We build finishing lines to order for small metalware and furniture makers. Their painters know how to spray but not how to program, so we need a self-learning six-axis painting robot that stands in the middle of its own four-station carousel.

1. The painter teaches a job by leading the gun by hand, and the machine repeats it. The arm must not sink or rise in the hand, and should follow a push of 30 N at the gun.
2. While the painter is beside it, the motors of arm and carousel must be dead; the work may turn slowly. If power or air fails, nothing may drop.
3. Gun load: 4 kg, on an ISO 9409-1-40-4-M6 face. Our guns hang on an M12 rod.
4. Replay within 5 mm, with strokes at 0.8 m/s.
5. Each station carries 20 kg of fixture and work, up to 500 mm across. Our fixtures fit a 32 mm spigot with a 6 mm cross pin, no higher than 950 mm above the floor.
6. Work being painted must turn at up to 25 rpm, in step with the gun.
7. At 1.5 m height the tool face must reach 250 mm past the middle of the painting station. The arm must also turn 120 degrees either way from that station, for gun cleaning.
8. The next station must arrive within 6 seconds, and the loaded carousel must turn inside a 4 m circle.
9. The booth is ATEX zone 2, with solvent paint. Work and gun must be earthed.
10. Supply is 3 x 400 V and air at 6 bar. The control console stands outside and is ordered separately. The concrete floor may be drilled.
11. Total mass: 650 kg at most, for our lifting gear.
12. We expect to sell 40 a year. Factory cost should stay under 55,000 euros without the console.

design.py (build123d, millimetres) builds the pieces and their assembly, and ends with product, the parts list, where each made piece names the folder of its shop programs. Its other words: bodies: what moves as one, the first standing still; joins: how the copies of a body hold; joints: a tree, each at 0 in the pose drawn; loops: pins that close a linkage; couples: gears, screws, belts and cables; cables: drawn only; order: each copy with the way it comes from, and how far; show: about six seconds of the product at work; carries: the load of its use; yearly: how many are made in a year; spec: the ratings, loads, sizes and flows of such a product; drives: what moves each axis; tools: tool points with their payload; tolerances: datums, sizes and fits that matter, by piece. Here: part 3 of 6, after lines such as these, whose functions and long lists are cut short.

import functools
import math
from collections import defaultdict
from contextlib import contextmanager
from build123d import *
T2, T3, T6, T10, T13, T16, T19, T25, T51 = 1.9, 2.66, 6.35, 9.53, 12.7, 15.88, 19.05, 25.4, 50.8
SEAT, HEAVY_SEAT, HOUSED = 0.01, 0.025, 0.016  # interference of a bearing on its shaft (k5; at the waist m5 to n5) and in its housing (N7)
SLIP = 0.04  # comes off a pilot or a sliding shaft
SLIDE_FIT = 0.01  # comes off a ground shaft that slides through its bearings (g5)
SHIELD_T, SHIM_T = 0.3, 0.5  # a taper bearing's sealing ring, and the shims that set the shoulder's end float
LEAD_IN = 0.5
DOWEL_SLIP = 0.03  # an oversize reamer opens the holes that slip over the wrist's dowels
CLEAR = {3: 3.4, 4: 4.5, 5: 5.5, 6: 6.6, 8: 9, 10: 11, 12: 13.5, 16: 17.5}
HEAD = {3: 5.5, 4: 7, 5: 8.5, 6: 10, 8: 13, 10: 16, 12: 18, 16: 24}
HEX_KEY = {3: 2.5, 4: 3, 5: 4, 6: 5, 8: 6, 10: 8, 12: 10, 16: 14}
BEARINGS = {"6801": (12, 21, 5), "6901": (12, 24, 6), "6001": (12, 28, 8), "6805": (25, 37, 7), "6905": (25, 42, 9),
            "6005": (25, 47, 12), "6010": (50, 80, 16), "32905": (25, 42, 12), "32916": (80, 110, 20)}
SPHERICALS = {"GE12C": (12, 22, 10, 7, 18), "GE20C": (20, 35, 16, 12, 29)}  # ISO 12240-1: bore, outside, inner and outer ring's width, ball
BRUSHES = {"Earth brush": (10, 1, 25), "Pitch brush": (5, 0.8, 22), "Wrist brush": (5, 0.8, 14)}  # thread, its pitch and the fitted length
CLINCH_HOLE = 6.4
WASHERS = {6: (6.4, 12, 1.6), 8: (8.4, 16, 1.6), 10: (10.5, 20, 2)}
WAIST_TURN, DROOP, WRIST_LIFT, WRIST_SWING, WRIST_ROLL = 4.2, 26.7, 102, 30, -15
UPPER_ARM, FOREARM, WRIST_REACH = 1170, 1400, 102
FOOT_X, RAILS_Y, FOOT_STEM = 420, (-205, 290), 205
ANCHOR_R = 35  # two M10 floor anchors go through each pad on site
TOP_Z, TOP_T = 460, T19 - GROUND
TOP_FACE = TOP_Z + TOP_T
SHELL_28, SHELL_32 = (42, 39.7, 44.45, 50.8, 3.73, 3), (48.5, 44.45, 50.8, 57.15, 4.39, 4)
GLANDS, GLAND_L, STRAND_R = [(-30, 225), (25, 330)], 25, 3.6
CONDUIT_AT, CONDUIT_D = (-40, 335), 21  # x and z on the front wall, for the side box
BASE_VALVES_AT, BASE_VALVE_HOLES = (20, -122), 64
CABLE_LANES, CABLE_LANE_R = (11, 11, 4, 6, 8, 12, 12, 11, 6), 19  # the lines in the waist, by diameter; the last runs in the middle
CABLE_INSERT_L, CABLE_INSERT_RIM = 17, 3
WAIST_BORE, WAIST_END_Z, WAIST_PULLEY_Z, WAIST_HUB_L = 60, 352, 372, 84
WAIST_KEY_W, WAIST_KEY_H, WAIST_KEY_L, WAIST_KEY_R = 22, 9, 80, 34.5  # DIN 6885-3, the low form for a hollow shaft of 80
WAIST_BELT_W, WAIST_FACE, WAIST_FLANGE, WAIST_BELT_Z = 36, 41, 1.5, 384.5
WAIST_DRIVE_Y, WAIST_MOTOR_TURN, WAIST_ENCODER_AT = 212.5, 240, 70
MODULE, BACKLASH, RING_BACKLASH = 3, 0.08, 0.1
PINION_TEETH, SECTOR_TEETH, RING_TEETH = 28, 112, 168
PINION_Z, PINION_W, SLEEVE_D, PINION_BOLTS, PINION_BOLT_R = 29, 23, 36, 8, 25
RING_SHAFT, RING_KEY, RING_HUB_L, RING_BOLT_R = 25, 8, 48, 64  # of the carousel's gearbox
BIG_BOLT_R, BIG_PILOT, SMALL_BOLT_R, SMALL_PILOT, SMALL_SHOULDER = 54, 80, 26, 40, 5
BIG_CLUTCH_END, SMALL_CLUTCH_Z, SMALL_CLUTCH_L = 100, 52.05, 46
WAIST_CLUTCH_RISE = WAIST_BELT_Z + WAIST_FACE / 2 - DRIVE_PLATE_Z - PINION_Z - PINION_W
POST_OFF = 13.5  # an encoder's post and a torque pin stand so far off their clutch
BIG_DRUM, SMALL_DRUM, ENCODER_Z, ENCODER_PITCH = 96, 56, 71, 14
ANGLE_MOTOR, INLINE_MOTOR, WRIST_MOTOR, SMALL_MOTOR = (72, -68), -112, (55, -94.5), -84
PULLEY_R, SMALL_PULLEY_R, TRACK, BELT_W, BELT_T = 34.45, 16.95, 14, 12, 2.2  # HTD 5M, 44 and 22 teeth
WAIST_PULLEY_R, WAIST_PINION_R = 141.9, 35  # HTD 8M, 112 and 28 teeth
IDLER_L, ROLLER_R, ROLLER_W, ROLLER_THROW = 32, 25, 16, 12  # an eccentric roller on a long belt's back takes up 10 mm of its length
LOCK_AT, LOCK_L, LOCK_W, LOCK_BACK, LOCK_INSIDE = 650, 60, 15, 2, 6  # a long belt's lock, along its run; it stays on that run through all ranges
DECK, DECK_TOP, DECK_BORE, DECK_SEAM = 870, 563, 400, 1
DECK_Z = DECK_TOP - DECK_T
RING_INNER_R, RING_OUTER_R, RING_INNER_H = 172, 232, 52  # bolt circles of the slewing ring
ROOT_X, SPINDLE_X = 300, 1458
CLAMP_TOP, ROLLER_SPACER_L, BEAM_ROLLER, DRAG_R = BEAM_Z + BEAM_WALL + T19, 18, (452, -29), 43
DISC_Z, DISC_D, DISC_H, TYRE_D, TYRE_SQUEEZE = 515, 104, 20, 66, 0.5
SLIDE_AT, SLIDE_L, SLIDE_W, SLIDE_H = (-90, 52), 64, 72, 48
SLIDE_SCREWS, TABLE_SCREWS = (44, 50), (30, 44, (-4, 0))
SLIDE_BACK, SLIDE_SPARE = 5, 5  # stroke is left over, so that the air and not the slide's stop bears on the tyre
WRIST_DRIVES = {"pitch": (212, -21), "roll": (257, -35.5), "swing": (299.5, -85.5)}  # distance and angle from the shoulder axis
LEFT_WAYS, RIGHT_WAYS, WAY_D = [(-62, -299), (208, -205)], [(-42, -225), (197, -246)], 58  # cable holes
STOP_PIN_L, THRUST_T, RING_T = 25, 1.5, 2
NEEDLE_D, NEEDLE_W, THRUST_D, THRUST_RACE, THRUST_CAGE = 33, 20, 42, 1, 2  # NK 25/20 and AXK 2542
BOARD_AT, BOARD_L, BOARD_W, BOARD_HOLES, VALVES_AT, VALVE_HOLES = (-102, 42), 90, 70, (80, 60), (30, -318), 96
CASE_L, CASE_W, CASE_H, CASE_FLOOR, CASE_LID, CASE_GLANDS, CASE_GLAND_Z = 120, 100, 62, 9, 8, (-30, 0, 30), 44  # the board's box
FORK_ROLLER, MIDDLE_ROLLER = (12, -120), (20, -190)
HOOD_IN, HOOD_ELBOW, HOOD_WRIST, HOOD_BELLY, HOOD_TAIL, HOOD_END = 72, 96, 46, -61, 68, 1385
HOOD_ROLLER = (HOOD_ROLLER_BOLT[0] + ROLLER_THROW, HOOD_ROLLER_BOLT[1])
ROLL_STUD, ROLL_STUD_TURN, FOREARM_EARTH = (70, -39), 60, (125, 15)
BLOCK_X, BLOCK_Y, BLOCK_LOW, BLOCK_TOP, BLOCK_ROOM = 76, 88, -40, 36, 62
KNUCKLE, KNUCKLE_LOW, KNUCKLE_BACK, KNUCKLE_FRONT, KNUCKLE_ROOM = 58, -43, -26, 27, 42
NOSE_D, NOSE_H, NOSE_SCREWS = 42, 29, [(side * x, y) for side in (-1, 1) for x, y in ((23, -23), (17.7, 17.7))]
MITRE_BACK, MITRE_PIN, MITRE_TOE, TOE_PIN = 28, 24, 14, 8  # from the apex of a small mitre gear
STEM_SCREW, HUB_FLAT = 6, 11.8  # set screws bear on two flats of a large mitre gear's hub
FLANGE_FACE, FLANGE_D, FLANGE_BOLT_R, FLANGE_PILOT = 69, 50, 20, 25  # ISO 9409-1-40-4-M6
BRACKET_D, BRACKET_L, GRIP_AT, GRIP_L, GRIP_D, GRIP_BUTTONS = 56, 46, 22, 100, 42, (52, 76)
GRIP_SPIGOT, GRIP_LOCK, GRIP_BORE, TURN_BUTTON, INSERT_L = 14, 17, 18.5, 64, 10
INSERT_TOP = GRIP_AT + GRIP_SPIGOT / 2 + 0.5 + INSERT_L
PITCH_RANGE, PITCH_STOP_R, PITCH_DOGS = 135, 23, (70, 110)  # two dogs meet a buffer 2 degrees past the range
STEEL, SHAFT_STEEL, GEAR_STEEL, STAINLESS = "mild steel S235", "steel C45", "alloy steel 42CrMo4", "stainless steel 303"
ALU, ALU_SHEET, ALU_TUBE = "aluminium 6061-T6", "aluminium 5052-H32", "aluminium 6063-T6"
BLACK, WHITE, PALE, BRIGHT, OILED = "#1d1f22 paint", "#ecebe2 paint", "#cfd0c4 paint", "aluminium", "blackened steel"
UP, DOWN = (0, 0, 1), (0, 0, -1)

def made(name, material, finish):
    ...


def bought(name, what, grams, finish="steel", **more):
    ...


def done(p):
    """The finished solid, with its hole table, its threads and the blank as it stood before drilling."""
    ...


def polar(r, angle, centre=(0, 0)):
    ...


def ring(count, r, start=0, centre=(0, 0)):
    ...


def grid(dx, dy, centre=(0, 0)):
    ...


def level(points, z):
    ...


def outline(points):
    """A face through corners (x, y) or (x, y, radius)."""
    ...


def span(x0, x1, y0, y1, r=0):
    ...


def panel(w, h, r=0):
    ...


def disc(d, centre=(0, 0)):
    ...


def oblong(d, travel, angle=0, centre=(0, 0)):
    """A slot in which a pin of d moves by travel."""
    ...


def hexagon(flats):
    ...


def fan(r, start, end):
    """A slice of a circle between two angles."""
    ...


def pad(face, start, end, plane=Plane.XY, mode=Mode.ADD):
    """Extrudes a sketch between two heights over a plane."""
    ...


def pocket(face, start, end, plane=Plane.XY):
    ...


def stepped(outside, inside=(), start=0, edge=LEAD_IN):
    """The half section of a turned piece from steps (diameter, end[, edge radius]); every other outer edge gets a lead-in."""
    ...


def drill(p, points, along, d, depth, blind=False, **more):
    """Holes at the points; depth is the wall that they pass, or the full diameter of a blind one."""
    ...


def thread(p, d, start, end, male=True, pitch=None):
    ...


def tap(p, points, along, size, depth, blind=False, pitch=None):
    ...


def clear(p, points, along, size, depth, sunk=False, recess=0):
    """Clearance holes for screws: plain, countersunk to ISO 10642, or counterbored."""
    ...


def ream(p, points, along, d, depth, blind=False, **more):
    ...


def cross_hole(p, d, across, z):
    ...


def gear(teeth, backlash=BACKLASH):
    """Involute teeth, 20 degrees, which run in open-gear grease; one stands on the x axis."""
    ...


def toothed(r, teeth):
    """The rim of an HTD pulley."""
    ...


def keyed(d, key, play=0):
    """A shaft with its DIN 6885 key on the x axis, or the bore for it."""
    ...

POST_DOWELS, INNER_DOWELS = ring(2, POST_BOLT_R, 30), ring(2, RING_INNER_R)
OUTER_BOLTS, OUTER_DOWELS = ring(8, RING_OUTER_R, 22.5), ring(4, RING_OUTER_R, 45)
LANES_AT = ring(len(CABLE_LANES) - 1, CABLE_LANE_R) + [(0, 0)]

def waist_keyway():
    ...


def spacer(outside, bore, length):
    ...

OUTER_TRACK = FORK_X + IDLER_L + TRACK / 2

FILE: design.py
@made("Tool flange", STAINLESS, "stainless steel")
def make_tool_flange():
    nose = KNUCKLE_FRONT + NOSE_H
    with BuildPart() as p:  # ISO 9409-1-40-4-M6
        revolve(stepped([(12 - SLIDE_FIT, nose), (15.5, nose + 2), (FLANGE_D, FLANGE_FACE)], [(0, FLANGE_FACE - 6), (FLANGE_PILOT, FLANGE_FACE)], start=MITRE_TOE))
        tap(p, level(ring(4, FLANGE_BOLT_R, 45), FLANGE_FACE), DOWN, 6, FLANGE_FACE - nose - 2)
        ream(p, [(0, FLANGE_BOLT_R, FLANGE_FACE)], DOWN, 6, FLANGE_FACE - nose - 2)
        cross_hole(p, 4, 12, MITRE_PIN)
    return done(p)


@made("Gun bracket", ALU, "chrome")
def make_gun_bracket():
    with BuildPart() as p:  # a spray gun's M12 mounting rod screws into its nose
        revolve(stepped([(FLANGE_PILOT - SLIP, 0), (BRACKET_D, BRACKET_L)], start=-4, edge=0))
        rims = p.edges().filter_by(GeomType.CIRCLE).group_by(SortBy.RADIUS)[-1].sort_by(Axis.Z)
        fillet(rims[-1], 15)
        fillet(p.edges().filter_by(GeomType.CIRCLE).filter_by_position(Axis.Z, -0.1, 0.1).sort_by(SortBy.RADIUS)[-1], 5)
        chamfer(p.edges().sort_by(Axis.Z)[0], LEAD_IN)
        clear(p, level(ring(4, FLANGE_BOLT_R, 45), BRACKET_L), DOWN, 6, BRACKET_L, recess=BRACKET_L - GRIP_AT)
        ream(p, [(0, FLANGE_BOLT_R, 0)], UP, 6 + DOWEL_SLIP, 9, blind=True)
        tap(p, [(0, 0, BRACKET_L)], DOWN, 12, 15, blind=True)
        drill(p, [(0, -BRACKET_D / 2, GRIP_AT)], (0, 1, 0), 6.8, 3, counterbore=(19, 2))
        ream(p, [(0, 2 - BRACKET_D / 2, GRIP_AT)], (0, 1, 0), GRIP_SPIGOT, 13, blind=True)
        drill(p, [(0, -GRIP_LOCK, BRACKET_L)], DOWN, 8.5, BRACKET_L - INSERT_TOP + 1, counterbore=(11, BRACKET_L - INSERT_TOP))
        tap(p, [(0, -GRIP_LOCK, INSERT_TOP)], DOWN, 10, INSERT_L + 2, blind=True)
    return done(p)


@made("Teaching grip", ALU, BLACK)
def make_teaching_grip():
    with BuildPart() as p:  # it can meet the forearm where the wrist folds up, and is taken off before the motors replay a path
        revolve(stepped([(GRIP_SPIGOT - SLIP, 0), (18.8, 3), (50, 32, 2), (GRIP_D + 3, 36), (GRIP_D, GRIP_L, 5)],
                        [(0, 42), (GRIP_BORE, GRIP_L)], start=-14))
        tap(p, [(0, 0, GRIP_L)], DOWN, 20, 12, pitch=1.5)
        drill(p, [(GRIP_SPIGOT / 2, 0, GRIP_LOCK + 2 - BRACKET_D / 2)], (-1, 0, 0), 6.1, 2, blind=True)  # a set screw's point locks and clocks it
        for side, heights in ((1, GRIP_BUTTONS), (-1, [TURN_BUTTON])):
            drill(p, [(side * GRIP_D / 2, 0, z) for z in heights], (-side, 0, 0), 11, 15, counterbore=(19, 4))
            tap(p, [(side * (GRIP_D / 2 - 4), 0, z) for z in heights], (-side, 0, 0), 12, 10, pitch=1)
    return done(p)


# ======== Standard parts

def shank(size, length):
    revolve(Plane.XZ * outline([(0, 0), (0, -length), (size / 2 - 0.6, -length), (size / 2, 0.6 - length), (size / 2, 0)]))


@functools.cache
def make_cap_screw(size, length):
    with BuildPart() as p:
        pad(disc(HEAD[size]), 0, size)
        shank(size, length)
        pocket(hexagon(HEX_KEY[size]), 0.45 * size, size)
    return p.part


def button_head(size, length):
    with BuildPart() as p:
        revolve(Plane.XZ * outline([(r * size, z * size) for r, z in ((0, 0), (0.95, 0), (0.95, 0.08), (0.86, 0.22), (0.38, 0.55), (0, 0.55))]))
        shank(size, length)
        pocket(hexagon(0.6 * size), 0.22 * size, size)
    return p.part


@functools.cache
def make_button_screw(size, length):
    return button_head(size, length)

@functools.cache
def make_bright_screw(size, length):
    return button_head(size, length)


@functools.cache
def make_sunk_screw(size, length):
    with BuildPart() as p:
        revolve(Plane.XZ * outline([(0, 0), (0, -0.62 * size), (size / 2, -0.62 * size), (1.12 * size, 0)]))
        shank(size, length)
        pocket(hexagon(0.63 * size), -0.44 * size, 0)
    return p.part


@functools.cache
def make_set_screw(size, length):
    with BuildPart() as p:
        shank(size, length)
        pocket(hexagon(size / 2), -0.45 * size, 0)
    return p.part


SHOULDER_THREAD = {12: (10, 16), 16: (12, 18)}


@functools.cache
def make_shoulder_screw(size, length):
    with BuildPart() as p:
        revolve(stepped([(size - 0.03, length), (1.5 * size, length + 0.7 * size)], edge=0.3))
        shank(*SHOULDER_THREAD[size])
        pocket(hexagon(size / 2), length + 0.3 * size, length + size)
    return p.part


@functools.cache
def make_dowel(size, length):
    with BuildPart() as p:
        revolve(stepped([(size, length)], edge=0.6))
    return p.part


@functools.cache
def make_spring_pin(size, length):
    with BuildPart() as p:
        revolve(stepped([(size, length)], [(0.6 * size, length)], edge=0.3))
    return p.part


@functools.cache
def make_thin_nut(size, fine_pitch=None):
    with BuildPart() as p:
        pad(hexagon(1.5 * size) - disc(size), 0, size / 2)
    return p.part


@functools.cache
def make_lock_nut(size):
    with BuildPart() as p:
        pad(hexagon(HEAD[size]) - disc(size), 0, size - 0.8)
        pad(disc(1.5 * size) - disc(size), 0, size + 1)
    return p.part


@functools.cache
def make_washer(size):
    bore, outside, thick = WASHERS[size]
    with BuildPart() as p:
        pad(disc(outside) - disc(bore), 0, thick)
    return p.part


@functools.cache
def make_clinch_nut(size):
    with BuildPart() as p:
        revolve(stepped([(CLINCH_HOLE, 0), (8.7, 2)], [(size, 2)], start=-0.9, edge=0))
    return p.part


@functools.cache
def make_bearing_ring(size, which):
    bore, outside, width = BEARINGS[size]
    race = bore + 0.32 * (outside - bore)
    with BuildPart() as p:
        revolve(stepped([(race, width)], [(bore, width)], edge=0) if which == "inner" else stepped([(outside, width)], [(race + 0.2, width)], edge=0))
    return p.part



def turned(*steps, **more):
    with BuildPart() as p:
        revolve(stepped(*steps, **more))
    return done(p)


def spherical_ring(size, which):
    bore, outside, inner, outer, ball = SPHERICALS[size]
    with BuildPart() as p:
        if which == "inner":
            revolve(Plane.XZ * (span(bore / 2, outside / 2, -inner / 2, inner / 2) & fan(ball / 2, -60, 60)))
        else:
            revolve(Plane.XZ * (span(bore / 2, outside / 2, -outer / 2, outer / 2) - fan(ball / 2 + 0.03, -60, 60)))
    return done(p)


# At the elbow's peak torque the far prong bears 3.0 kN and the link 4.8 kN
EYE_BEARING = "spherical plain bearing GE12C, PTFE lined, 28 kN static"
LINK_BEARING = "spherical plain bearing GE20C, PTFE lined, 78 kN static"


@bought("Eye bearing inner", EYE_BEARING, 9)
def make_eye_bearing_inner():
    return spherical_ring("GE12C", "inner")


@bought("Eye bearing outer", EYE_BEARING, 8)
def make_eye_bearing_outer():
    return spherical_ring("GE12C", "outer")


@bought("Link bearing inner", LINK_BEARING, 34)
def make_link_bearing_inner():
    return spherical_ring("GE20C", "inner")


@bought("Link bearing outer", LINK_BEARING, 31)
def make_link_bearing_outer():
    return spherical_ring("GE20C", "outer")


@bought("Foot pad", "bolt-down levelling foot M20 x 180, steel pad 100 with two anchor holes", 900, "black paint")
def make_foot_pad():
    with BuildPart() as p:
        revolve(stepped([(100, 22, 6), (44, 32)], [(0, 14), (24, 24), (20, 32)]))
        clear(p, level(ring(2, ANCHOR_R), 22), DOWN, 10, 22)
    return done(p)


@bought("Foot stem", "bolt-down levelling foot M20 x 180, steel pad 100 with two anchor holes", 450, "zinc steel")
def make_foot_stem():
    with BuildPart() as p:
        revolve(stepped([(24, 24), (20, FOOT_STEM)], start=14, edge=1.5))
        pad(hexagon(24), 32, 44)
        thread(p, 20, (0, 0, 46), (0, 0, FOOT_STEM))
    return done(p)


# Flange, pilot, bolt circle, screw, shaft, shaft length, body length
SERVOS = {750: (80, 70, 90, 6, 19, 35, 140), 400: (60, 50, 70, 4, 14, 30, 100), 200: (60, 50, 70, 4, 14, 30, 110)}
KEYS = {19: 6, 14: 5}
SERVO_NAMES = {750: "AC servo motor 400 V 750 W 2.39 Nm 3000 rpm, 80 flange, with 24 V brake, encoder and thermal protector, ATEX 3G",
               400: "AC servo motor 400 V 400 W 1.27 Nm 3000 rpm, 60 flange, with encoder and thermal protector, ATEX 3G",
               200: "AC servo motor 400 V 200 W 0.64 Nm 3000 rpm, 60 flange, with 24 V brake, encoder and thermal protector, ATEX 3G"}


def servo_plug(watts):
    return SERVOS[watts][0] / 2 + 20, 0, 22 - SERVOS[watts][6]


def servo_stator(watts):
    side, pilot, circle, screw, shaft, _, length = SERVOS[watts]
    with BuildPart() as p:
        pad(panel(side, side, 4), -8, 0)
        pad(panel(side, side) & Rot(0, 0, 45) * panel(circle - HEAD[screw] - 2, circle - HEAD[screw] - 2), 14 - length, -8)
        pad(disc(side - 6), -length, 14 - length)
        pad(disc(pilot), 0, 3)
        pad(disc(16, (0, servo_plug(watts)[2])), side / 2 - 1, servo_plug(watts)[0], Plane.YZ)
        pocket(disc(shaft + 0.1), 20 - length, 3)
        pocket(disc(side / 2 + 1), 34 - length, -15)
        clear(p, level(ring(4, circle / 2, 45), 0), DOWN, screw, 8)
    return done(p)


def servo_rotor(watts):
    side, *_, shaft, reach, length = SERVOS[watts]
    with BuildPart() as p:
        revolve(stepped([(shaft, 34.1 - length), (side / 2, -15.1), (shaft, 7)], start=21 - length, edge=0))
        pad(keyed(shaft, KEYS[shaft]), 7, reach)
    return done(p)


@bought("Servo 750 stator", SERVO_NAMES[750], 3000, "black paint")
def make_servo_750_stator():
    return servo_stator(750)


@bought("Servo 750 rotor", SERVO_NAMES[750], 800)
def make_servo_750_rotor():
    return servo_rotor(750)


@bought("Servo 400 stator", SERVO_NAMES[400], 1000, "black paint")
def make_servo_400_stator():
    return servo_stator(400)


@bought("Servo 400 rotor", SERVO_NAMES[400], 300)
def make_servo_400_rotor():
    return servo_rotor(400)


@bought("Servo 200 stator", SERVO_NAMES[200], 1100, "black paint")
def make_servo_200_stator():
    return servo_stator(200)


@bought("Servo 200 rotor", SERVO_NAMES[200], 200)
def make_servo_200_rotor():
    return servo_rotor(200)


BIG_ELBOW = Plane((ANGLE_MOTOR[0], 0, ANGLE_MOTOR[1]), (0, 1, 0), (-1, 0, 0))
# Name, ratio, servo, and the motor's place; the mounting face is z = 0 and the output points to +z
GEARBOXES = {
    "Waist gearbox": ("right-angle planetary gearbox size 90, 40:1, 110 Nm, 176 Nm peak", 40, 750, BIG_ELBOW),
    "Arm gearbox": ("right-angle planetary gearbox size 90, 50:1, 120 Nm, 192 Nm peak", 50, 750, BIG_ELBOW),
    "Carousel gearbox": ("planetary gearbox size 105, 50:1, 170 Nm, 250 Nm peak", 50, 750, Plane((0, 0, INLINE_MOTOR), (1, -1, 0), UP)),
    "Wrist gearbox": ("right-angle planetary gearbox size 60, 25:1, 40 Nm", 25, 200, Plane((WRIST_MOTOR[0], 0, WRIST_MOTOR[1]), DOWN, (-1, 0, 0))),
    "Spindle gearbox": ("planetary gearbox size 60, 50:1, 40 Nm", 50, 400, Plane.XY.offset(SMALL_MOTOR))}


def motor_flange(p, name):
    _, _, watts, face = GEARBOXES[name]
    side, pilot, circle, screw, shaft, reach, _ = SERVOS[watts]
    pad(panel(side, side, 4), 0, 14, face)
    pocket(disc(pilot), 0, 4, face)
    pocket(disc(shaft + 12.1), 0, reach + 2, face)
    pocket(disc(12.1), 0, INPUT_L[name] + 1, face)
    tap(p, [face.from_local_coords(at) for at in level(ring(4, circle / 2, 45), 0)], face.z_dir, screw, 10)


INPUT_L = {"Waist gearbox": 51, "Arm gearbox": 51, "Carousel gearbox": 62, "Wrist gearbox": 34, "Spindle gearbox": 47}


def gearbox_input(name):
    *_, shaft, reach, _ = SERVOS[GEARBOXES[name][2]]
    with BuildPart() as p:
        revolve(stepped([(shaft + 12, reach + 1.9), (12, INPUT_L[name])], start=6))
        pocket(keyed(shaft, KEYS[shaft], 0.3), 6, reach)
    return done(p)


def big_gearbox_case(name, deep, body=84, bolt_r=BIG_BOLT_R, shaft=20):
    with BuildPart() as p:
        revolve(stepped([(body, -10), (2 * bolt_r + 16, 0), (BIG_PILOT - SLIP, 18)], start=INLINE_MOTOR))
        pad(disc(60), 4, ANGLE_MOTOR[0], GEARBOXES[name][3])
        motor_flange(p, name)
        pocket(disc(40.1), deep - 0.1, 10.1)
        pocket(disc(shaft + 5.1), 0, 18)
        clear(p, level(ring(4, bolt_r, 45), 0), DOWN, 8, 10)
        if bolt_r == RING_BOLT_R:
            ream(p, level(ring(2, bolt_r), 0), DOWN, 8, 10)
    return done(p)


def big_gearbox_output(deep, shoulder, hub_end, shaft=20, key=6):
    with BuildPart() as p:  # it ends short of its hub, which a washer and a screw hold against the shoulder
        revolve(stepped([(40, 10), (shaft + 5, shoulder)], [(12.1, deep + 11), (0, shoulder)], start=deep, edge=0))
        pad(keyed(shaft, key), shoulder, hub_end - 0.5)
        tap(p, [(0, 0, hub_end - 0.5)], DOWN, 6, 14)
    return done(p)


def small_gearbox_case(name, rear, deep):
    with BuildPart() as p:
        revolve(stepped([(60, 0), (SMALL_PILOT - SLIP, 3)], start=rear))
        pad(disc(54), 4, WRIST_MOTOR[0], GEARBOXES[name][3])
        motor_flange(p, name)
        pocket(disc(40.1), deep - 0.1, -3.9)
        pocket(disc(17.1), -4, 3)
        tap(p, level(ring(4, SMALL_BOLT_R, 45), 0), DOWN, 5, 10)
    return done(p)


def small_gearbox_output(deep, hub):
    end = SMALL_SHOULDER + hub - 0.5
    with BuildPart() as p:
        revolve(stepped([(40, -4), (17, SMALL_SHOULDER)], [(12.1, deep + 11), (0, SMALL_SHOULDER)], start=deep, edge=0))
        pad(keyed(14, 5), SMALL_SHOULDER, end)
        tap(p, [(0, 0, end)], DOWN, 6, 14)
    return done(p)


@bought("Waist gearbox case", GEARBOXES["Waist gearbox"][0], 4200, "dark grey paint")
def make_waist_gearbox_case():
    return big_gearbox_case("Waist gearbox", -95)


@bought("Waist gearbox input", GEARBOXES["Waist gearbox"][0], 120)
def make_waist_gearbox_input():
    return gearbox_input("Waist gearbox")


@bought("Waist gearbox output", GEARBOXES["Waist gearbox"][0], 1100)
def make_waist_gearbox_output():
    return big_gearbox_output(-95, PINION_Z + WAIST_CLUTCH_RISE, BIG_CLUTCH_END + WAIST_CLUTCH_RISE)


@bought("Arm gearbox case", GEARBOXES["Arm gearbox"][0], 4200, "dark grey paint")
def make_arm_gearbox_case():
    return big_gearbox_case("Arm gearbox", -95)


@bought("Arm gearbox input", GEARBOXES["Arm gearbox"][0], 120)
def make_arm_gearbox_input():
    return gearbox_input("Arm gearbox")


@bought("Arm gearbox output", GEARBOXES["Arm gearbox"][0], 1100)
def make_arm_gearbox_output():
    return big_gearbox_output(-95, PINION_Z, BIG_CLUTCH_END)


@bought("Carousel gearbox case", GEARBOXES["Carousel gearbox"][0], 5000, "black paint")
def make_carousel_gearbox_case():
    return big_gearbox_case("Carousel gearbox", -60, 105, RING_BOLT_R, RING_SHAFT)


@bought("Carousel gearbox input", GEARBOXES["Carousel gearbox"][0], 120)
def make_carousel_gearbox_input():
    return gearbox_input("Carousel gearbox")


@bought("Carousel gearbox output", GEARBOXES["Carousel gearbox"][0], 800)
def make_carousel_gearbox_output():
    return big_gearbox_output(-60, PINION_Z, PINION_Z + RING_HUB_L, RING_SHAFT, RING_KEY)


@bought("Wrist gearbox case", GEARBOXES["Wrist gearbox"][0], 1400, "dark grey paint")
def make_wrist_gearbox_case():
    return small_gearbox_case("Wrist gearbox", WRIST_MOTOR[1] - 30, -112)


@bought("Wrist gearbox input", GEARBOXES["Wrist gearbox"][0], 60)
def make_wrist_gearbox_input():
    return gearbox_input("Wrist gearbox")


@bought("Wrist gearbox output", GEARBOXES["Wrist gearbox"][0], 350)
def make_wrist_gearbox_output():
    return small_gearbox_output(-112, SMALL_CLUTCH_L)


@bought("Spindle gearbox case", GEARBOXES["Spindle gearbox"][0], 1100, "black paint")
def make_spindle_gearbox_case():
    return small_gearbox_case("Spindle gearbox", SMALL_MOTOR + 5, -47)


@bought("Spindle gearbox input", GEARBOXES["Spindle gearbox"][0], 60)
def make_spindle_gearbox_input():
    return gearbox_input("Spindle gearbox")


@bought("Spindle gearbox output", GEARBOXES["Spindle gearbox"][0], 450)
def make_spindle_gearbox_output():
    return small_gearbox_output(-47, DISC_H)


# A clutch is a hub on the gearbox's shaft, a drum that carries the wheel and the code ring, and a ring cylinder that stands still on the hub's bearing
# Air in the cylinder parts their teeth; without it they close again within a degree of where they stand
CLUTCH = "multi-position tooth clutch, spring engaged, released by a stationary air cylinder with a 4 mm push-in port, ATEX 3G, "
ARM_CLUTCH, WRIST_CLUTCH = CLUTCH + "160 Nm, bore 20", CLUTCH + "25 Nm, bore 14, with pulley HTD 22-5M"


def clutch_hub(drum, bore, key, start, end):
    with BuildPart() as p:
        revolve(stepped([(bore + 8, end - 17.9), (drum / 2, end - 12), (drum / 2 + 6, end - 6), (drum / 2, end)], start=start, edge=0))
        pad(toothed(drum / 2 - 6, 24), end - 30, end - 22)
        pocket(keyed(bore, key, 0.3), start, end)
    return done(p)


def hub_room(drum, bore, start, end):
    pocket(disc(bore + 8.1), start, end)
    pocket(toothed(drum / 2 - 5.95, 24), end - 30.05, end - 21.95)


def clutch_port(drum, end):
    return Plane((0, drum / 2 + 12, end - 7), z_dir=(0, 1, 0))


def clutch_cylinder(drum, end):
    pin = drum / 2 + POST_OFF
    with BuildPart() as p:  # its slotted lug floats on a torque pin
        revolve(stepped([(drum, end - 1)], [(drum / 2 + 0.1, end - 12.05), (drum / 2 + 6.1, end - 5.95), (drum / 2 + 0.1, end - 1)], start=end - 17, edge=0))
        pad(span(drum / 2 - 3, pin + 5, -9, 9) - oblong(10.5, 10, 0, (pin + 4, 0)), end - 17, end - 11)
        pad(disc(10), -14, 0, clutch_port(drum, end))
        pocket(disc(drum - 8) - disc(drum / 2 + 10), end - 12, end - 4)
        pocket(disc(4), -18, 0, clutch_port(drum, end))
    return done(p)


@bought("Arm clutch", ARM_CLUTCH, 1100, "zinc steel")
def make_arm_clutch():
    face = PINION_Z + PINION_W
    with BuildPart() as p:
        revolve(stepped([(SLEEVE_D - SLIP, face), (76, face + 3), (BIG_DRUM, BIG_CLUTCH_END - 18)], start=PINION_Z))
        hub_room(BIG_DRUM, 20, PINION_Z, BIG_CLUTCH_END)
        tap(p, level(ring(PINION_BOLTS, PINION_BOLT_R), face), UP, 6, 11)
    return done(p)


@bought("Arm clutch hub", ARM_CLUTCH, 600)
def make_arm_clutch_hub():
    return clutch_hub(BIG_DRUM, 20, 6, PINION_Z, BIG_CLUTCH_END)


@bought("Arm clutch cylinder", ARM_CLUTCH, 600, OILED)
def make_arm_clutch_cylinder():
    return clutch_cylinder(BIG_DRUM, BIG_CLUTCH_END)


@bought("Wrist clutch", WRIST_CLUTCH, 210, "zinc steel")
def make_wrist_clutch():
    with BuildPart() as p:
        pad(toothed(SMALL_PULLEY_R, 22), 0.3, TRACK)
        revolve(stepped([(SMALL_DRUM, SMALL_CLUTCH_L - 18)], start=TRACK))
        hub_room(SMALL_DRUM, 14, 0, SMALL_CLUTCH_L)
    return done(p)


@bought("Wrist clutch hub", WRIST_CLUTCH, 170)
def make_wrist_clutch_hub():
    return clutch_hub(SMALL_DRUM, 14, 5, 0, SMALL_CLUTCH_L)


@bought("Wrist clutch cylinder", WRIST_CLUTCH, 170, OILED)
def make_wrist_clutch_cylinder():
    return clutch_cylinder(SMALL_DRUM, SMALL_CLUTCH_L)


@bought("Arm encoder ring", "magnetic code ring 96 x 108, absolute, 17 bit", 90, "brown plastic")
def make_arm_encoder_ring():
    return turned([(BIG_DRUM + 12, 8)], [(BIG_DRUM - 0.06, 8)])


@bought("Wrist encoder ring", "magnetic code ring 56 x 68, absolute, 17 bit", 50, "brown plastic")
def make_wrist_encoder_ring():
    return turned([(SMALL_DRUM + 12, 8)], [(SMALL_DRUM - 0.06, 8)])


@bought("Encoder head", "absolute multi-turn encoder read head 17 bit, 5 V 0.1 A, RS-485, potted, ATEX 3G", 25, "blue plastic")
def make_encoder_head():
    with BuildPart() as p:
        pad(panel(14, T25, 1), 0, 10)
        clear(p, level(grid(0, ENCODER_PITCH), 10), DOWN, 5, 10)
    return done(p)


@made("Encoder post", ALU, BRIGHT)
def make_encoder_post():
    with BuildPart() as p:
        pad(panel(T13, T25), 0, ENCODER_Z - T19)
        clear(p, level(grid(0, ENCODER_PITCH), 0), UP, 5, ENCODER_Z - T19)
    return done(p)


SLEWING_RING = "four-point slewing ring bearing 310 x 510 x 70, outer gear module 3, 168 teeth, sealed, with dowel holes"


@bought("Slewing inner ring", SLEWING_RING, 17000, OILED)
def make_slewing_inner_ring():
    with BuildPart() as p:
        revolve(stepped([(404, 24), (420, 38), (404, RING_INNER_H)], [(310, RING_INNER_H)], edge=0))
        clear(p, level(ring(8, RING_INNER_R, 22.5), 0), UP, 12, RING_INNER_H)
        ream(p, level(INNER_DOWELS, 0), UP, 10, RING_INNER_H)
    return done(p)


@bought("Slewing gear ring", SLEWING_RING, 25000, OILED)
def make_slewing_gear_ring():
    top, low = DECK_Z - TOP_FACE, PINION_Z - TOP_T
    with BuildPart() as p:
        pad(gear(RING_TEETH, RING_BACKLASH), low, low + PINION_W)
        pad(disc(490), low + PINION_W, top)
        revolve(stepped([(404.2, 23.9), (420.2, 38.1), (404.2, top)], edge=0), mode=Mode.SUBTRACT)
        tap(p, level(OUTER_BOLTS, top), DOWN, 12, 24)
        ream(p, level(OUTER_DOWELS, top), DOWN, 10, 15)
    return done(p)


def waist_rim(r, teeth, start):
    """Both waist pulleys are flanged on both sides, since their shafts are upright."""
    pad(toothed(r, teeth), start, start + WAIST_FACE)
    for z in (start, start + WAIST_FACE - WAIST_FLANGE):
        pad(disc(2 * r + 9), z, z + WAIST_FLANGE)


@bought("Waist pulley", "timing pulley 112-8M-36, steel, flanged, bore 80 with keyway", 12500, OILED)
def make_waist_pulley():
    low = WAIST_BELT_Z - WAIST_FACE / 2 - WAIST_PULLEY_Z
    with BuildPart() as p:
        waist_rim(WAIST_PULLEY_R, 112, low)
        pocket(disc(2 * WAIST_PULLEY_R - 28), low, 0)
        pocket(disc(2 * WAIST_PULLEY_R - 28), 16, low + WAIST_FACE)
        pad(disc(115), 0, WAIST_HUB_L)
        pocket(disc(80) + span(0, WAIST_KEY_R + WAIST_KEY_H + 0.3, -WAIST_KEY_W / 2, WAIST_KEY_W / 2), 0, WAIST_HUB_L)
        drill(p, level(ring(6, 95, 30), 0), UP, 50, 16)
    return done(p)


@bought("Waist drive pulley", "timing pulley 28-8M-36, steel, flanged, bore 36", 750, OILED)
def make_waist_drive_pulley():
    low = PINION_W - WAIST_FACE
    with BuildPart() as p:
        waist_rim(WAIST_PINION_R, 28, low)
        pocket(disc(SLEEVE_D), low, PINION_W)
        clear(p, level(ring(PINION_BOLTS, PINION_BOLT_R), low), UP, 6, WAIST_FACE, recess=7 - low)
    return done(p)


@bought("Waist key", "parallel key DIN 6885-3 A 22 x 9 x 80", 117)
def make_waist_key():
    with BuildPart() as p:
        pad(waist_keyway(), WAIST_KEY_R, WAIST_KEY_R + WAIST_KEY_H, Plane.YZ)
    return done(p)


@bought("Cable bush", "cable bush 60 x 54 with a rounded mouth, polyamide", 15, "black plastic", material="PA66")
def make_cable_bush():
    with BuildPart() as p:
        revolve(stepped([(72, 0), (WAIST_BORE + 0.08, 15)], [(WAIST_BORE - 6, 15, 2)], start=-6))
    return done(p)


@bought("Elbow nut", "self-locking shaft lock nut KM4, M20 x 1", 19)
def make_elbow_nut():
    with BuildPart() as p:
        revolve(stepped([(32, 6)], [(20, 6)]))
        for k in range(4):
            pocket(Rot(0, 0, 90 * k) * span(14, 17, -2, 2), 0, 6)
        thread(p, 20, (0, 0, 0), (0, 0, 6), False, 1)
    return done(p)


@bought("Elbow washer", "support washer DIN 988 20 x 28 x 2", 5)
def make_elbow_washer():
    return spacer(28, 20.1, RING_T)


@bought("Elbow cone shield", "Nilos sealing ring AV for bearing 32905, steel 0.3", 2, "zinc steel")
def make_elbow_cone_shield():
    return spacer(40, 25.1, SHIELD_T)


@bought("Elbow cup shield", "Nilos sealing ring JV for bearing 32905, steel 0.3", 2, "zinc steel")
def make_elbow_cup_shield():
    return spacer(41.9, 27, SHIELD_T)


@bought("Shoulder shim", "steel shim washers 50 x 58, picked to 0.5 in steps of 0.05", 3)
def make_shoulder_shim():
    return spacer(58, 50.1, SHIM_T)


@bought("Needle bearing", "needle roller bearing NK 25/20", 47)
def make_needle_bearing():
    return spacer(NEEDLE_D, 25.02, NEEDLE_W)


@bought("Waist nut", "self-locking shaft nut KM15, M75 x 2", 330)
def make_waist_nut():
    with BuildPart() as p:
        revolve(stepped([(98, 13)], [(75, 13)]))
        for k in range(4):
            pocket(Rot(0, 0, 90 * k) * span(45.5, 50, -4, 4), 0, 13)
        thread(p, 75, (0, 0, 0), (0, 0, 13), False, 2)
    return done(p)


def pulley(bore, pin, boss=0):
    with BuildPart() as p:
        pad(toothed(PULLEY_R, 44) - disc(bore), -TRACK / 2, TRACK / 2)
        for z in (-TRACK / 2, TRACK / 2 - 0.7):
            pad(disc(2 * PULLEY_R + 3) - disc(60), z, z + 0.7)
        if boss:
            pad(disc(bore + 3.5) - disc(bore), TRACK / 2, TRACK / 2 + boss)
        if pin:
            cross_hole(p, pin, 2 * PULLEY_R, 0)
        else:
            for side in (-1, 1):
                tap(p, [(side * PULLEY_R, 0, -3)], (-side, 0, 0), 5, PULLEY_R - 10)
    return done(p)


@bought("Belt pulley", "timing pulley HTD 44-5M-12, aluminium, flanged, bore 25, pinned", 115, BRIGHT)
def make_belt_pulley():
    return pulley(25, 5)


@bought("Roll pulley", "timing pulley HTD 44-5M-12, aluminium, flanged, bore 12, pinned", 130, BRIGHT)
def make_roll_pulley():
    return pulley(12, 4, HOOD_IN - OUTER_TRACK - TRACK / 2)


@bought("Swing pulley", "timing pulley HTD 44-5M-12, aluminium, flanged, bore 25, two set screws", 115, BRIGHT)
def make_swing_pulley():
    return pulley(25, 0)


@bought("Pitch pulley", "timing pulley HTD 44-5M-12, aluminium, bore 22, face mounted, drilled to order", 120, BRIGHT)
def make_pitch_pulley():
    with BuildPart() as p:
        pad(toothed(PULLEY_R, 44) - disc(22), 0, TRACK + 1)
        clear(p, level(ring(4, 22, 45), TRACK + 1), DOWN, 5, TRACK + 1, recess=6)
        ream(p, [(*polar(PITCH_STOP_R, a), TRACK + 1) for a in PITCH_DOGS], DOWN, 6, 10)
    return done(p)


IDLER = "double idler pulley HTD 44-5M-28 on two sealed ball bearings, bore 25"


@bought("Idler pulley", IDLER, 200, BRIGHT)
def make_idler_pulley():
    with BuildPart() as p:
        pad(toothed(PULLEY_R, 44), -TRACK, TRACK)
        for z in (-TRACK, -0.35, TRACK - 0.7):
            pad(disc(2 * PULLEY_R + 3), z, z + 0.7)
        revolve(stepped([(30.2, -8.1), (36.2, 8.1), (30.2, TRACK)], start=-TRACK, edge=0), mode=Mode.SUBTRACT)
    return done(p)


@bought("Idler sleeve", IDLER, 60)
def make_idler_sleeve():
    return turned([(30, -8), (36, 8), (30, IDLER_L / 2)], [(25, IDLER_L / 2)], start=-IDLER_L / 2, edge=0)


TENSIONER = "tension roller 50 x 14 with sealed ball bearing on an eccentric hub with a hexagon socket, throw 12, for an M6 screw"
STUD_TENSIONER = "tension roller 50 x 14 with sealed ball bearing on an eccentric M8 stud with a hexagon socket in its end, throw 12"


def tension_roller():
    return turned([(2 * ROLLER_R, TRACK / 2)], [(36.2, -3.6), (40.2, 3.6), (36.2, TRACK / 2)], start=-TRACK / 2, edge=0)


@bought("Tensioner roller", TENSIONER, 45, "black plastic")
def make_tensioner_roller():
    return tension_roller()


@bought("Tensioner hub", TENSIONER, 45, OILED)
def make_tensioner_hub():
    with BuildPart() as p:
        revolve(stepped([(36, -3.5), (40, 3.5), (36, ROLLER_W / 2)], start=-ROLLER_W / 2, edge=0))
        clear(p, [(-ROLLER_THROW, 0, ROLLER_W / 2)], DOWN, 6, ROLLER_W)
        pocket(Pos(7, 0) * hexagon(6), -ROLLER_W / 2, ROLLER_W / 2)
    return done(p)


@bought("Stud tensioner roller", STUD_TENSIONER, 45, "black plastic")
def make_stud_tensioner_roller():
    return tension_roller()


@bought("Stud tensioner hub", STUD_TENSIONER, 60, OILED)
def make_stud_tensioner_hub():
    wall = HOOD_IN - OUTER_TRACK
    with BuildPart() as p:
        revolve(stepped([(36, -3.5), (40, 3.5), (36, wall)], start=-ROLLER_W / 2, edge=0))
        pad(disc(8, (-ROLLER_THROW, 0)), wall, wall + 16)
        pocket(Pos(-ROLLER_THROW, 0) * hexagon(4), wall + 11, wall + 16)
        thread(p, 8, (-ROLLER_THROW, 0, wall + 16), (-ROLLER_THROW, 0, wall + 2))
    return done(p)


def belt(wheels, width=BELT_W, thick=BELT_T, lock=None):
    """A belt round wheels (x, y, radius) that are listed anticlockwise; a wheel on its back has a negative radius.

    An open length has its lock on the run after that wheel: a toothed plate and a back plate, with four screws through both ends."""
    ways = [math.degrees(math.atan2(b[1] - a[1], b[0] - a[0]) - math.acos((a[2] - b[2]) / math.dist(a[:2], b[:2])))
            for a, b in zip(wheels, wheels[1:] + wheels)]

    def loop(more):
        edges = []
        for a, b, on, off in zip(wheels, wheels[1:] + wheels, ways[-1:] + ways, ways):
            wrap = (off - on) % math.copysign(360, a[2])
            edges += [Edge.make_three_point_arc(*(polar(a[2] + more, on + f * wrap, a) for f in (0, 0.5, 1))),
                      Edge.make_line(polar(a[2] + more, off, a), polar(b[2] + more, off, b))]
        return Face(Wire(edges))
    with BuildPart() as p:
        pad(loop(thick) - loop(0), -width / 2, width / 2)
        if lock is not None:
            run = Pos(*wheels[lock][:2]) * Rot(0, 0, ways[lock]) * Pos(wheels[lock][2], LOCK_AT)
            pad(run * span(-LOCK_INSIDE, thick + LOCK_BACK, -LOCK_L / 2, LOCK_L / 2), -LOCK_W / 2, LOCK_W / 2)
            for k in (-3, -1, 1, 3):
                pocket(Pos(k * LOCK_L / 8, 0) * hexagon(2), thick, thick + LOCK_BACK, Plane(run * Plane.YZ.location))
    return done(p)


def wrist_drive_belt(axis):
    return belt([(0, 0, PULLEY_R), (*polar(*WRIST_DRIVES[axis]), SMALL_PULLEY_R)])


PU = "#d9dccb plastic"
ENDLESS = "polyurethane, steel cord, antistatic, endless"  # hung on while one end of each shaft is free
OPEN = "polyurethane, steel cord, antistatic, open length with its screwed belt lock"  # threaded through the built arm, and closed last
ROLL_ROLLER = polar(ROLLER_THROW, ROLL_STUD_TURN, ROLL_STUD)


@bought("Waist belt", "toothed belt 1040-8M-36, polyurethane, carbon cord, antistatic", 175, "black rubber")
def make_waist_belt():
    return belt([(0, 0, WAIST_PULLEY_R), (0, WAIST_DRIVE_Y, WAIST_PINION_R)], WAIST_BELT_W, 2.6)


@bought("Beam belt", "toothed belt HTD 2540-5M-12, " + ENDLESS, 125, PU)
def make_beam_belt():
    return belt([(0, 0, PULLEY_R), (BEAM_ROLLER[0] - ROOT_X, BEAM_ROLLER[1], -ROLLER_R - BELT_T), (SPINDLE_X - ROOT_X, 0, PULLEY_R)])


@bought("Pitch belt", "toothed belt HTD 590-5M-12, " + ENDLESS, 30, PU)
def make_pitch_belt():
    return wrist_drive_belt("pitch")


@bought("Swing belt", "toothed belt HTD 765-5M-12, " + ENDLESS, 38, PU)
def make_swing_belt():
    return wrist_drive_belt("swing")


@bought("Roll belt", "toothed belt HTD 680-5M-12, " + ENDLESS, 34, PU)
def make_roll_belt():
    return wrist_drive_belt("roll")


def arm_belt(roller):
    """Its lock is closed in the open front of the shoulder's hub, and then drawn up into the tube."""
    return belt([(0, 0, PULLEY_R), (roller[0], UPPER_ARM + roller[1], -ROLLER_R - BELT_T), (0, UPPER_ARM, PULLEY_R)], lock=2)


@bought("Upper arm belt", "toothed belt HTD 2570-5M-12, " + OPEN, 150, PU)
def make_upper_arm_belt():
    return arm_belt(FORK_ROLLER)


@bought("Middle arm belt", "toothed belt HTD 2565-5M-12, " + OPEN, 150, PU)
def make_middle_arm_belt():
    return arm_belt(MIDDLE_ROLLER)


@bought("Forearm belt", "toothed belt HTD 3030-5M-12, " + OPEN, 172, PU)
def make_forearm_belt():
    return belt([(0, 0, PULLEY_R), (*HOOD_ROLLER, -ROLLER_R - BELT_T), (FOREARM, 0, PULLEY_R)], lock=0)


@bought("Outer forearm belt", "toothed belt HTD 3025-5M-12, " + OPEN, 172, PU)
def make_outer_forearm_belt():
    return belt([(0, 0, PULLEY_R), (*ROLL_ROLLER, -ROLLER_R - BELT_T), (FOREARM, 0, PULLEY_R)], lock=1)


def mitre_teeth(module, teeth, face):
    """Straight teeth of a mitre gear with its apex at the origin; two such gears mesh as they stand."""
    cone = module * teeth / math.sqrt(2)
    flank = [(0.98 * module, -1.4 * module), (0.75 * module, 0), (0.3 * module, module)]
    heel = [Vector((cone + h) / math.sqrt(2), y, (cone - h) / math.sqrt(2)) for y, h in flank + [(-y, h) for y, h in flank[::-1]]]
    tooth = Solid.make_loft([Wire.make_polygon([v * f for v in heel]) for f in (1, 1 - face / cone)], ruled=True)
    add([tooth.rotate(Axis.Z, 360 * (k + 0.25) / teeth) for k in range(teeth)])


def roll_gear(hub, pin):
    with BuildPart() as p:
        revolve(Plane.XZ * outline([(6, MITRE_TOE), (12.15, MITRE_TOE), (17.3, 19.95), (16.5, 20.5), (6, 20.5)]))
        pad(disc(20) - disc(12), *hub)
        mitre_teeth(1.5, 24, 6.5)
        cross_hole(p, 4, 20, pin)
    return done(p)


@bought("Roll gear", "mitre gear module 1.5, 24 teeth, hardened steel, bore 12", 45, OILED)
def make_roll_gear():
    return roll_gear((MITRE_TOE, MITRE_BACK), MITRE_PIN)


@bought("Roll drive gear", "mitre gear module 1.5, 24 teeth, hardened steel, bore 12, hub at the toe", 45, OILED)
def make_roll_drive_gear():
    return roll_gear((TOE_PIN - 4, SWING_SEATS[0] - RING_T), TOE_PIN)


def swing_gear(shoulder, end, seats, flats_z, flats_at):
    with BuildPart() as p:
        revolve(Plane.XZ * outline([(0, 22.5), (19.9, 22.5), (26.9, 30.4), (14, 30.4), (14, shoulder), (0, shoulder)]))
        pad(disc(25 - SLIDE_FIT), shoulder, end)
        for angle in (flats_at, flats_at + 180):
            pocket(Rot(0, 0, angle) * span(HUB_FLAT, 14, -6, 6), flats_z - 3.5, flats_z + 3.5)
        mitre_teeth(2, 28, 9)
        revolve(stepped([(21 - HOUSED, seats[0] + 5), (16, seats[1]), (21 - HOUSED, end)], start=22, edge=0), mode=Mode.SUBTRACT)
    return done(p)


SWING_SEATS, STEM_SEATS = (23, 48), (MITRE_BACK + RING_T, WRIST_REACH - MITRE_BACK - RING_T - 5)


@bought("Swing gear", "mitre gear module 2, 28 teeth, hardened steel, hub 25 x 22, bored and flatted to order", 130, OILED)
def make_swing_gear():
    return swing_gear(BLOCK_ROOM / 2, SWING_SEATS[1] + 5, SWING_SEATS, IDLER_L + TRACK - 3, 0)


@bought("Stem gear", "mitre gear module 2, 28 teeth, hardened steel, hub 25 x 35, bored and flatted to order", 190, OILED)
def make_stem_gear():
    return swing_gear(BLOCK_TOP + 1, STEM_SEATS[1] + 5, STEM_SEATS, WRIST_REACH + KNUCKLE_LOW + STEM_SCREW, WRIST_SWING)


# Both balancers have their air on the rod's side and pull, with 2,850 N at 6 bar; a 4 kg gun asks 2,550 N at the shoulder and 1,850 N at the elbow
CYLINDER = "low-friction pneumatic cylinder, bore 80, stroke 160, with eyes, piped to a port in its rear cap"


@bought("Balancer barrel", CYLINDER, 2600, BRIGHT)
def make_balancer_barrel():
    with BuildPart() as p:
        revolve(stepped([(88, 48), (85, 224), (88, 244)], start=30, edge=1))
        pad(disc(34) + span(-17, 17, 0, 31) - disc(16.05), -9.8, 9.8, Plane.YZ)
        pocket(disc(80), 44, 226)
        pocket(disc(19.1), 220, 244)
    return done(p)


@bought("Balancer rod", CYLINDER, 800, "chrome")
def make_balancer_rod():
    with BuildPart() as p:
        revolve(stepped([(79.9, -209), (19, -11)], start=-231, edge=0))
        pad(disc(32) - disc(16.05), -9.8, 9.8, Plane.YZ)
    return done(p)


# Air reaches a clutch line only through two spring-return valves in series; either one alone vents it, and a switch behind them reports that
DUMP = "two 3/2 dump valves in series with a pressure switch behind them"


BALANCE = ("two precision regulators, each with a check valve, a lockable 3/2 hand valve that shuts off and vents its cylinder, "
           "and a pressure switch behind them")


@bought("Valve island", f"valve island 24 V 9 W: {DUMP}, gun valve, {BALANCE}, ATEX 3G", 1150, "grey plastic")
def make_valve_island():
    with BuildPart() as p:
        pad(panel(VALVE_HOLES + 14, 44, 3), 0, 6)
        pad(panel(80, 44, 2), 6, 42)
        for x in (-27, 0):
            pad(disc(24, (x, 0)), 42, 70)
        for y in (-16, 16):  # the hand valves' knobs
            pad(disc(10, (-13.5, y)), 42, 54)
        for y in (-15, 0, 15):
            pad(span(14, 28, y - 6, y + 6, 1), 42, 66)
        pad(span(28, 38, -21, 21, 1), 42, 60)
        clear(p, level(grid(VALVE_HOLES, 0), 6), DOWN, 5, 6)
    return done(p)

@bought("Base valves", f"manifold 24 V 6 W, 6 bar: {DUMP}, and a 5/2 solenoid valve, ATEX 3G", 380, "grey plastic")
def make_base_valves():
    with BuildPart() as p:
        pad(panel(44, BASE_VALVE_HOLES + 14, 3), 0, 6)
        pad(panel(44, 48, 2), 6, 40)
        for y in (-16, 0, 16):
            pad(span(-20, 2, y - 7, y + 7, 1), 40, 50)
        pad(disc(16, (12, 0)), 40, 50)
        clear(p, level(grid(0, BASE_VALVE_HOLES), 6), DOWN, 5, 6)
    return done(p)


@bought("Cable insert", "split multi-hole cable gland insert 65 x 20", 65, "black rubber", material="rubber NBR")
def make_cable_insert():
    with BuildPart() as p:
        revolve(stepped([(WAIST_BORE + 5.2, 0), (WAIST_BORE + 12, CABLE_INSERT_RIM)], start=-CABLE_INSERT_L))
        for d, at in zip(CABLE_LANES, LANES_AT):
            drill(p, level([at], CABLE_INSERT_RIM), DOWN, d + 0.5, CABLE_INSERT_L + CABLE_INSERT_RIM)
    return done(p)


AIR_SLIDE = "guided pneumatic cylinder with slide table, twin bore 25, stroke 10, double acting"


@bought("Slide body", AIR_SLIDE, 800, BLACK)
def make_slide_body():
    with BuildPart() as p:
        pad(panel(SLIDE_L, SLIDE_W, 2), -36, 0)
        pocket(span(-24 - SLIDE_BACK, 24 + SLIDE_SPARE, -20.05, 20.05), -30.05, -19.95)
        pocket(span(-24 - SLIDE_BACK, 24 + SLIDE_SPARE, -12.05, 12.05), -36, -30)
        tap(p, level(grid(*SLIDE_SCREWS), 0), DOWN, 6, 13)
    return done(p)


@bought("Slide table", AIR_SLIDE, 500, BLACK)
def make_slide_table():
    with BuildPart() as p:
        pad(panel(SLIDE_L, SLIDE_W, 2), -SLIDE_H, -36.1)
        pad(panel(48, 24), -36.1, -30)
        pad(panel(48, 40), -30, -20)
        tap(p, level(grid(*TABLE_SCREWS), -SLIDE_H), UP, 6, 10)
    return done(p)


@bought("Spindle drag", "spring plunger M16 with a friction-lined nose, 130 N at 3 mm of its 5 mm stroke", 30, OILED)
def make_spindle_drag():
    top = DECK_TOP - 1 - DISC_Z - DISC_H
    with BuildPart() as p:  # its nose stands pushed in, and holds an idle spindle with 2 Nm
        revolve(stepped([(10, 2), (16, top)]))
        pocket(hexagon(8), top - 5, top)
        thread(p, 16, (0, 0, top), (0, 0, 2))
    return done(p)


@bought("Drive tyre", "friction wheel 66 x 20, polyurethane rubber 80 Shore A on a keyed hub, bore 14", 200, "black rubber", material="rubber")
def make_drive_tyre():
    with BuildPart() as p:
        revolve(stepped([(TYRE_D, DISC_H)], edge=2))
        pocket(keyed(14, 5, 0.3), 0, DISC_H)
    return done(p)


@bought("Buffer", "polyurethane buffer 25 x 20 with M8 stud", 22, "#c8a43a plastic")
def make_buffer():
    with BuildPart() as p:
        revolve(stepped([(8, 0), (25, 20)], start=-14, edge=1))
        thread(p, 8, (0, 0, 0), (0, 0, -14))
    return done(p)


@bought("Buffer sleeve", "polyurethane rubber bush 20 x 26 x 24", 6, "#c8a43a plastic", material="rubber")
def make_buffer_sleeve():
    return turned([(26, STOP_PIN_L - 1)], [(19.6, STOP_PIN_L - 1)])


@bought("Elbow stop sleeve", "polyurethane rubber bush 16 x 26 x 14", 6, "#c8a43a plastic", material="rubber")
def make_elbow_stop_sleeve():
    return turned([(26, 14)], [(15.6, 14)])


@bought("Pitch stop sleeve", "polyurethane rubber bush 8 x 12 x 15", 1, "#c8a43a plastic", material="rubber")
def make_pitch_stop_sleeve():
    return turned([(12, 15)], [(7.7, 15)])


@bought("Earth lug", "angled ring terminal M6 for 4 mm2, with toothed contact face", 3, "zinc steel", material="copper")
def make_earth_lug():
    with BuildPart() as p:
        pad(disc(12) + span(0, 12, -3.5, 3.5) - disc(6.4), 0, 1)
        pad(disc(7, (12, 0)), 0, 12)
    return done(p)


@bought("Flat lug", "straight ring terminal M6 for 4 mm2, with toothed contact face", 3, "zinc steel", material="copper")
def make_flat_lug():
    with BuildPart() as p:
        pad(disc(12) + span(0, 12, -3, 3) - disc(6.4), 0, 1)
        pad(disc(7, (0, 4)), 10, 22, Plane.YZ)
    return done(p)


@bought("Lead sleeve", "bend-relief sleeve for a 4 mm lead, adhesive-lined heat-shrink", 0.3, "black plastic")
def make_lead_sleeve():
    with BuildPart() as p:
        revolve(stepped([(7.8, 1), (5.6, 10)], [(7.04, 0), (4.1, 10)], start=-6, edge=0))
    return done(p)


def earth_brush(name):
    size, pitch, length = BRUSHES[name]
    with BuildPart() as p:  # its carbon stands pushed in, and rubs on z = 0
        revolve(stepped([(0.6 * size, 2), (size, length)], edge=0.3))
        pocket(hexagon(size / 2), length - 0.4 * size, length)
        thread(p, size, (0, 0, length), (0, 0, 2), pitch=pitch)
    return done(p)


@bought("Earth brush", "earthing contact M10 x 1, sprung silver-graphite pin, 4 N at 3 mm of its 5 mm stroke", 10, OILED)
def make_earth_brush():
    return earth_brush("Earth brush")


@bought("Pitch brush", "earthing contact M5, long, sprung silver-graphite pin, 1.5 N at 2 mm of its 4 mm stroke", 3, OILED)
def make_pitch_brush():
    return earth_brush("Pitch brush")


@bought("Wrist brush", "earthing contact M5, short, sprung silver-graphite pin, 1.5 N at 2 mm of its 4 mm stroke", 2, "stainless steel")
def make_wrist_brush():
    return earth_brush("Wrist brush")


@bought("Thrust washer", "hardened axial bearing washer AS 2542", 7)
def make_thrust_washer():
    return spacer(THRUST_D, 25.1, THRUST_RACE)


@bought("Thrust cage", "axial needle roller bearing AXK 2542", 11)
def make_thrust_cage():
    return spacer(THRUST_D, 25.1, THRUST_CAGE)


@bought("Thread insert", "self-locking thread insert M6 in M10 x 10, stainless steel", 3, "stainless steel")
def make_thread_insert():
    with BuildPart() as p:
        revolve(stepped([(10, 0)], [(6, 0)], start=-INSERT_L, edge=0.3))
        thread(p, 10, (0, 0, 0), (0, 0, -INSERT_L))
        thread(p, 6, (0, 0, 0), (0, 0, -INSERT_L), False)
    return done(p)


def grip_button():
    with BuildPart() as p:
        revolve(stepped([(12, 0), (18, 4), (12, 6.5, 1)], start=-10))
        thread(p, 12, (0, 0, 0), (0, 0, -10), pitch=1)
    return done(p)


@bought("Trigger button", "push button M12 x 1, IP67, for an intrinsically safe circuit", 8, "dark grey plastic")
def make_trigger_button():
    return grip_button()


@bought("Turn button", "push button M12 x 1, IP67, black, for an intrinsically safe circuit", 8, "black plastic")
def make_turn_button():
    return grip_button()


@bought("Enabling button", "three-position enabling switch M12 x 1, two channels, IP67, for an intrinsically safe circuit", 8, "dark grey plastic")
def make_enabling_button():
    return grip_button()


@bought("Grip socket", "panel socket M12, 12 poles, A-coded, with M20 x 1.5 fixing thread", 15, "black plastic")
def make_grip_socket():
    with BuildPart() as p:
        revolve(stepped([(20, 0)], start=-10))
        pad(hexagon(24), 0, 4)
        pocket(disc(12) - disc(8.2) + span(3, 5, -0.8, 0.8), -5, 4)
        thread(p, 20, (0, 0, 0), (0, 0, -10), pitch=1.5)
    return done(p)


@bought("Gun outlet", "bulkhead push-in fitting M12 x 1 for 4 mm tube", 14, "brass")
def make_gun_outlet():
    with BuildPart() as p:
        revolve(stepped([(12, 0), (11, 12)], [(4, 12)], start=-14))
        pad(hexagon(17) - disc(10), 0, 5)
        thread(p, 12, (0, 0, 0), (0, 0, -14), pitch=1)
    return done(p)


BOARD_BOX = "die-cast box 120 x 100 x 70 with gasketed lid, IP66, restricted breathing Ex nR, tapped to order"
CASE_SCREWS = grid(CASE_L - 12, CASE_W - 12)


@bought("Board box", BOARD_BOX, 420, "grey paint")
def make_board_box():
    with BuildPart() as p:
        pad(panel(CASE_L, CASE_W, 6), 0, CASE_H)
        pad(oblong(14, CASE_W + 14, 90), 0, 6)
        pocket(span(3 - CASE_L / 2, CASE_L / 2 - 3, 8 - CASE_W / 2, CASE_W / 2 - 3) - [disc(12, at) for at in CASE_SCREWS], CASE_FLOOR, CASE_H)
        clear(p, level(grid(0, CASE_W + 14), 6), DOWN, 5, 6)
        tap(p, level(grid(*BOARD_HOLES), CASE_FLOOR), DOWN, 3, 7)
        tap(p, level(CASE_SCREWS, CASE_H), DOWN, 4, 10)
        tap(p, [(x, -CASE_W / 2, CASE_GLAND_Z) for x in CASE_GLANDS], (0, 1, 0), 20, 8, pitch=1.5)
    return done(p)


@bought("Board box lid", BOARD_BOX, 130, "grey paint")
def make_board_box_lid():
    with BuildPart() as p:
        pad(panel(CASE_L, CASE_W, 6), 0, CASE_LID)
        pocket(panel(CASE_L - 24, CASE_W - 16, 4), 0, CASE_LID - 3)
        clear(p, level(CASE_SCREWS, CASE_LID), DOWN, 4, CASE_LID)
    return done(p)


@bought("Home switch", "inductive proximity switch M12 x 1, range 4 mm, 24 V, ATEX 3G", 30, "brass")
def make_home_switch():
    with BuildPart() as p:
        revolve(stepped([(12, 0)], start=-90))
        thread(p, 12, (0, 0, 0), (0, 0, -90), pitch=1)
    return done(p)


@bought("Board standoff", "hexagon standoff M3 x 8, male and female, brass", 2, "brass")
def make_board_standoff():
    with BuildPart() as p:
        pad(hexagon(5.5), 0, 8)
        shank(3, 6)
        thread(p, 3, (0, 0, 0), (0, 0, -6))
        tap(p, [(0, 0, 8)], DOWN, 3, 6)
    return done(p)


@bought("End washer", "shaft end washer 6.6 x 30 x 2", 10, "zinc steel")
def make_end_washer():
    return turned([(30, 2)], [(CLEAR[6], 2)], edge=0.3)


@bought("Waist seal", "axial lip seal 88 x 118 x 4, FKM", 18, "brown rubber", material="rubber FKM")
def make_waist_seal():
    with BuildPart() as p:  # its lip runs on the post's end face, z = 0
        revolve(Plane.XZ * outline([(43.1, 1), (48, 1), (49, 2.6), (58, -0.6), (59, 0.1), (49, 4), (43.1, 4)]))
    return done(p)


def grommet(hole, bore, wall):
    return turned([(hole + 4, 0), (hole, wall), (hole + 4, wall + 2)], [(bore, wall + 2)], start=-2)


@bought("Box grommet", "rubber grommet 28 x 21", 3, "black rubber", material="rubber NBR")
def make_box_grommet():
    return grommet(CONDUIT_D + 7, CONDUIT_D + 0.5, T2)


@bought("Cheek grommet", "rubber grommet 58 x 54, for a 19 mm wall", 12, "black rubber", material="rubber NBR")
def make_cheek_grommet():
    return grommet(WAY_D, WAY_D - 4, T19)


def cable_gland(bores, d):
    with BuildPart() as p:
        revolve(stepped([(20, 0), (23, 15), (22, GLAND_L, 4)], start=-8))
        for z in (0, 9):
            pad(hexagon(24), z, z + 6)
        thread(p, 20, (0, 0, 0), (0, 0, -8), pitch=1.5)
        drill(p, level(bores, GLAND_L), DOWN, d, GLAND_L + 8)
    return done(p)


@bought("Cable gland", "cable gland M20 x 1.5 with strain relief, for 9 to 13 mm, Ex e", 12, "black plastic")
def make_cable_gland():
    return cable_gland([(0, 0)], 12.5)


@bought("Bus gland", "cable gland M20 x 1.5 with strain relief, for 4 to 8 mm, Ex e", 12, "black plastic")
def make_bus_gland():
    return cable_gland([(0, 0)], 6.5)


@bought("Triple gland", "cable gland M20 x 1.5 with strain relief, insert 3 x 3.5 mm, Ex e", 12, "black plastic")
def make_triple_gland():
    return cable_gland(ring(3, STRAND_R, 90), 4)


@bought("Conduit gland", "conduit fitting M20 x 1.5 for 21 mm conduit, with cable seal, Ex e", 14, "black plastic")
def make_conduit_gland():
    return cable_gland([(0, 0)], 11.5)


@bought("Multiple gland", "cable gland M20 x 1.5 with strain relief, insert 4 x 4 mm, Ex e", 12, "black plastic")
def make_multiple_gland():
    return cable_gland(ring(4, STRAND_R), 4.5)


PLUG_L = 48
CONNECTOR = "circular connector MIL-DTL-5015, 500 V, panel socket and plug with conduit adapter, "
CONNECTORS = {"Main": CONNECTOR + "insert 28-21, 37 contacts of 13 A, position N", "Wrist": CONNECTOR + "insert 28-21, 37 contacts of 13 A, position W",
              "Signal": CONNECTOR + "insert 32-7, 28 contacts of 13 A and 7 of 23 A, position N"}


def coding(angle, play=0):
    return Rot(0, 0, angle) * span(14 - play, 19 + play, -2 - play, 2 + play)


def panel_socket(key_at, shell=SHELL_28):
    hole, pitch, barrel, flange, screw_hole, _ = shell
    with BuildPart() as p:
        revolve(stepped([(hole - 0.5, 0), (barrel, 22)], start=-16))
        pad(panel(flange, flange, 4), 0, 4)
        pocket(coding(key_at, 0.2), 13, 22)
        drill(p, level(grid(pitch, pitch), 4), DOWN, screw_hole, 4)
        thread(p, barrel, (0, 0, 22), (0, 0, 6), pitch=1.41)
    return done(p)


def conduit_plug(key_at, shell=SHELL_28):
    barrel = shell[2]
    with BuildPart() as p:
        revolve(stepped([(barrel + 4, 32), (44, PLUG_L)], [(barrel, 22), (0, PLUG_L)], start=9))
        pad(coding(key_at), 14, 22)
        thread(p, barrel, (0, 0, 9), (0, 0, 22), False, 1.41)
    return done(p)


@bought("Socket", CONNECTORS["Main"], 160, "black paint")
def make_socket():
    return panel_socket(0)


@bought("Plug", CONNECTORS["Main"], 220, "black plastic")
def make_plug():
    return conduit_plug(0)


@bought("Wrist socket", CONNECTORS["Wrist"], 160, "black paint")
def make_wrist_socket():
    return panel_socket(80)


@bought("Wrist plug", CONNECTORS["Wrist"], 220, "black plastic")
def make_wrist_plug():
    return conduit_plug(80)


@bought("Signal socket", CONNECTORS["Signal"], 160, "black paint")
def make_signal_socket():
    return panel_socket(0, SHELL_32)


@bought("Signal plug", CONNECTORS["Signal"], 220, "black plastic")
def make_signal_plug():
    return conduit_plug(0, SHELL_32)
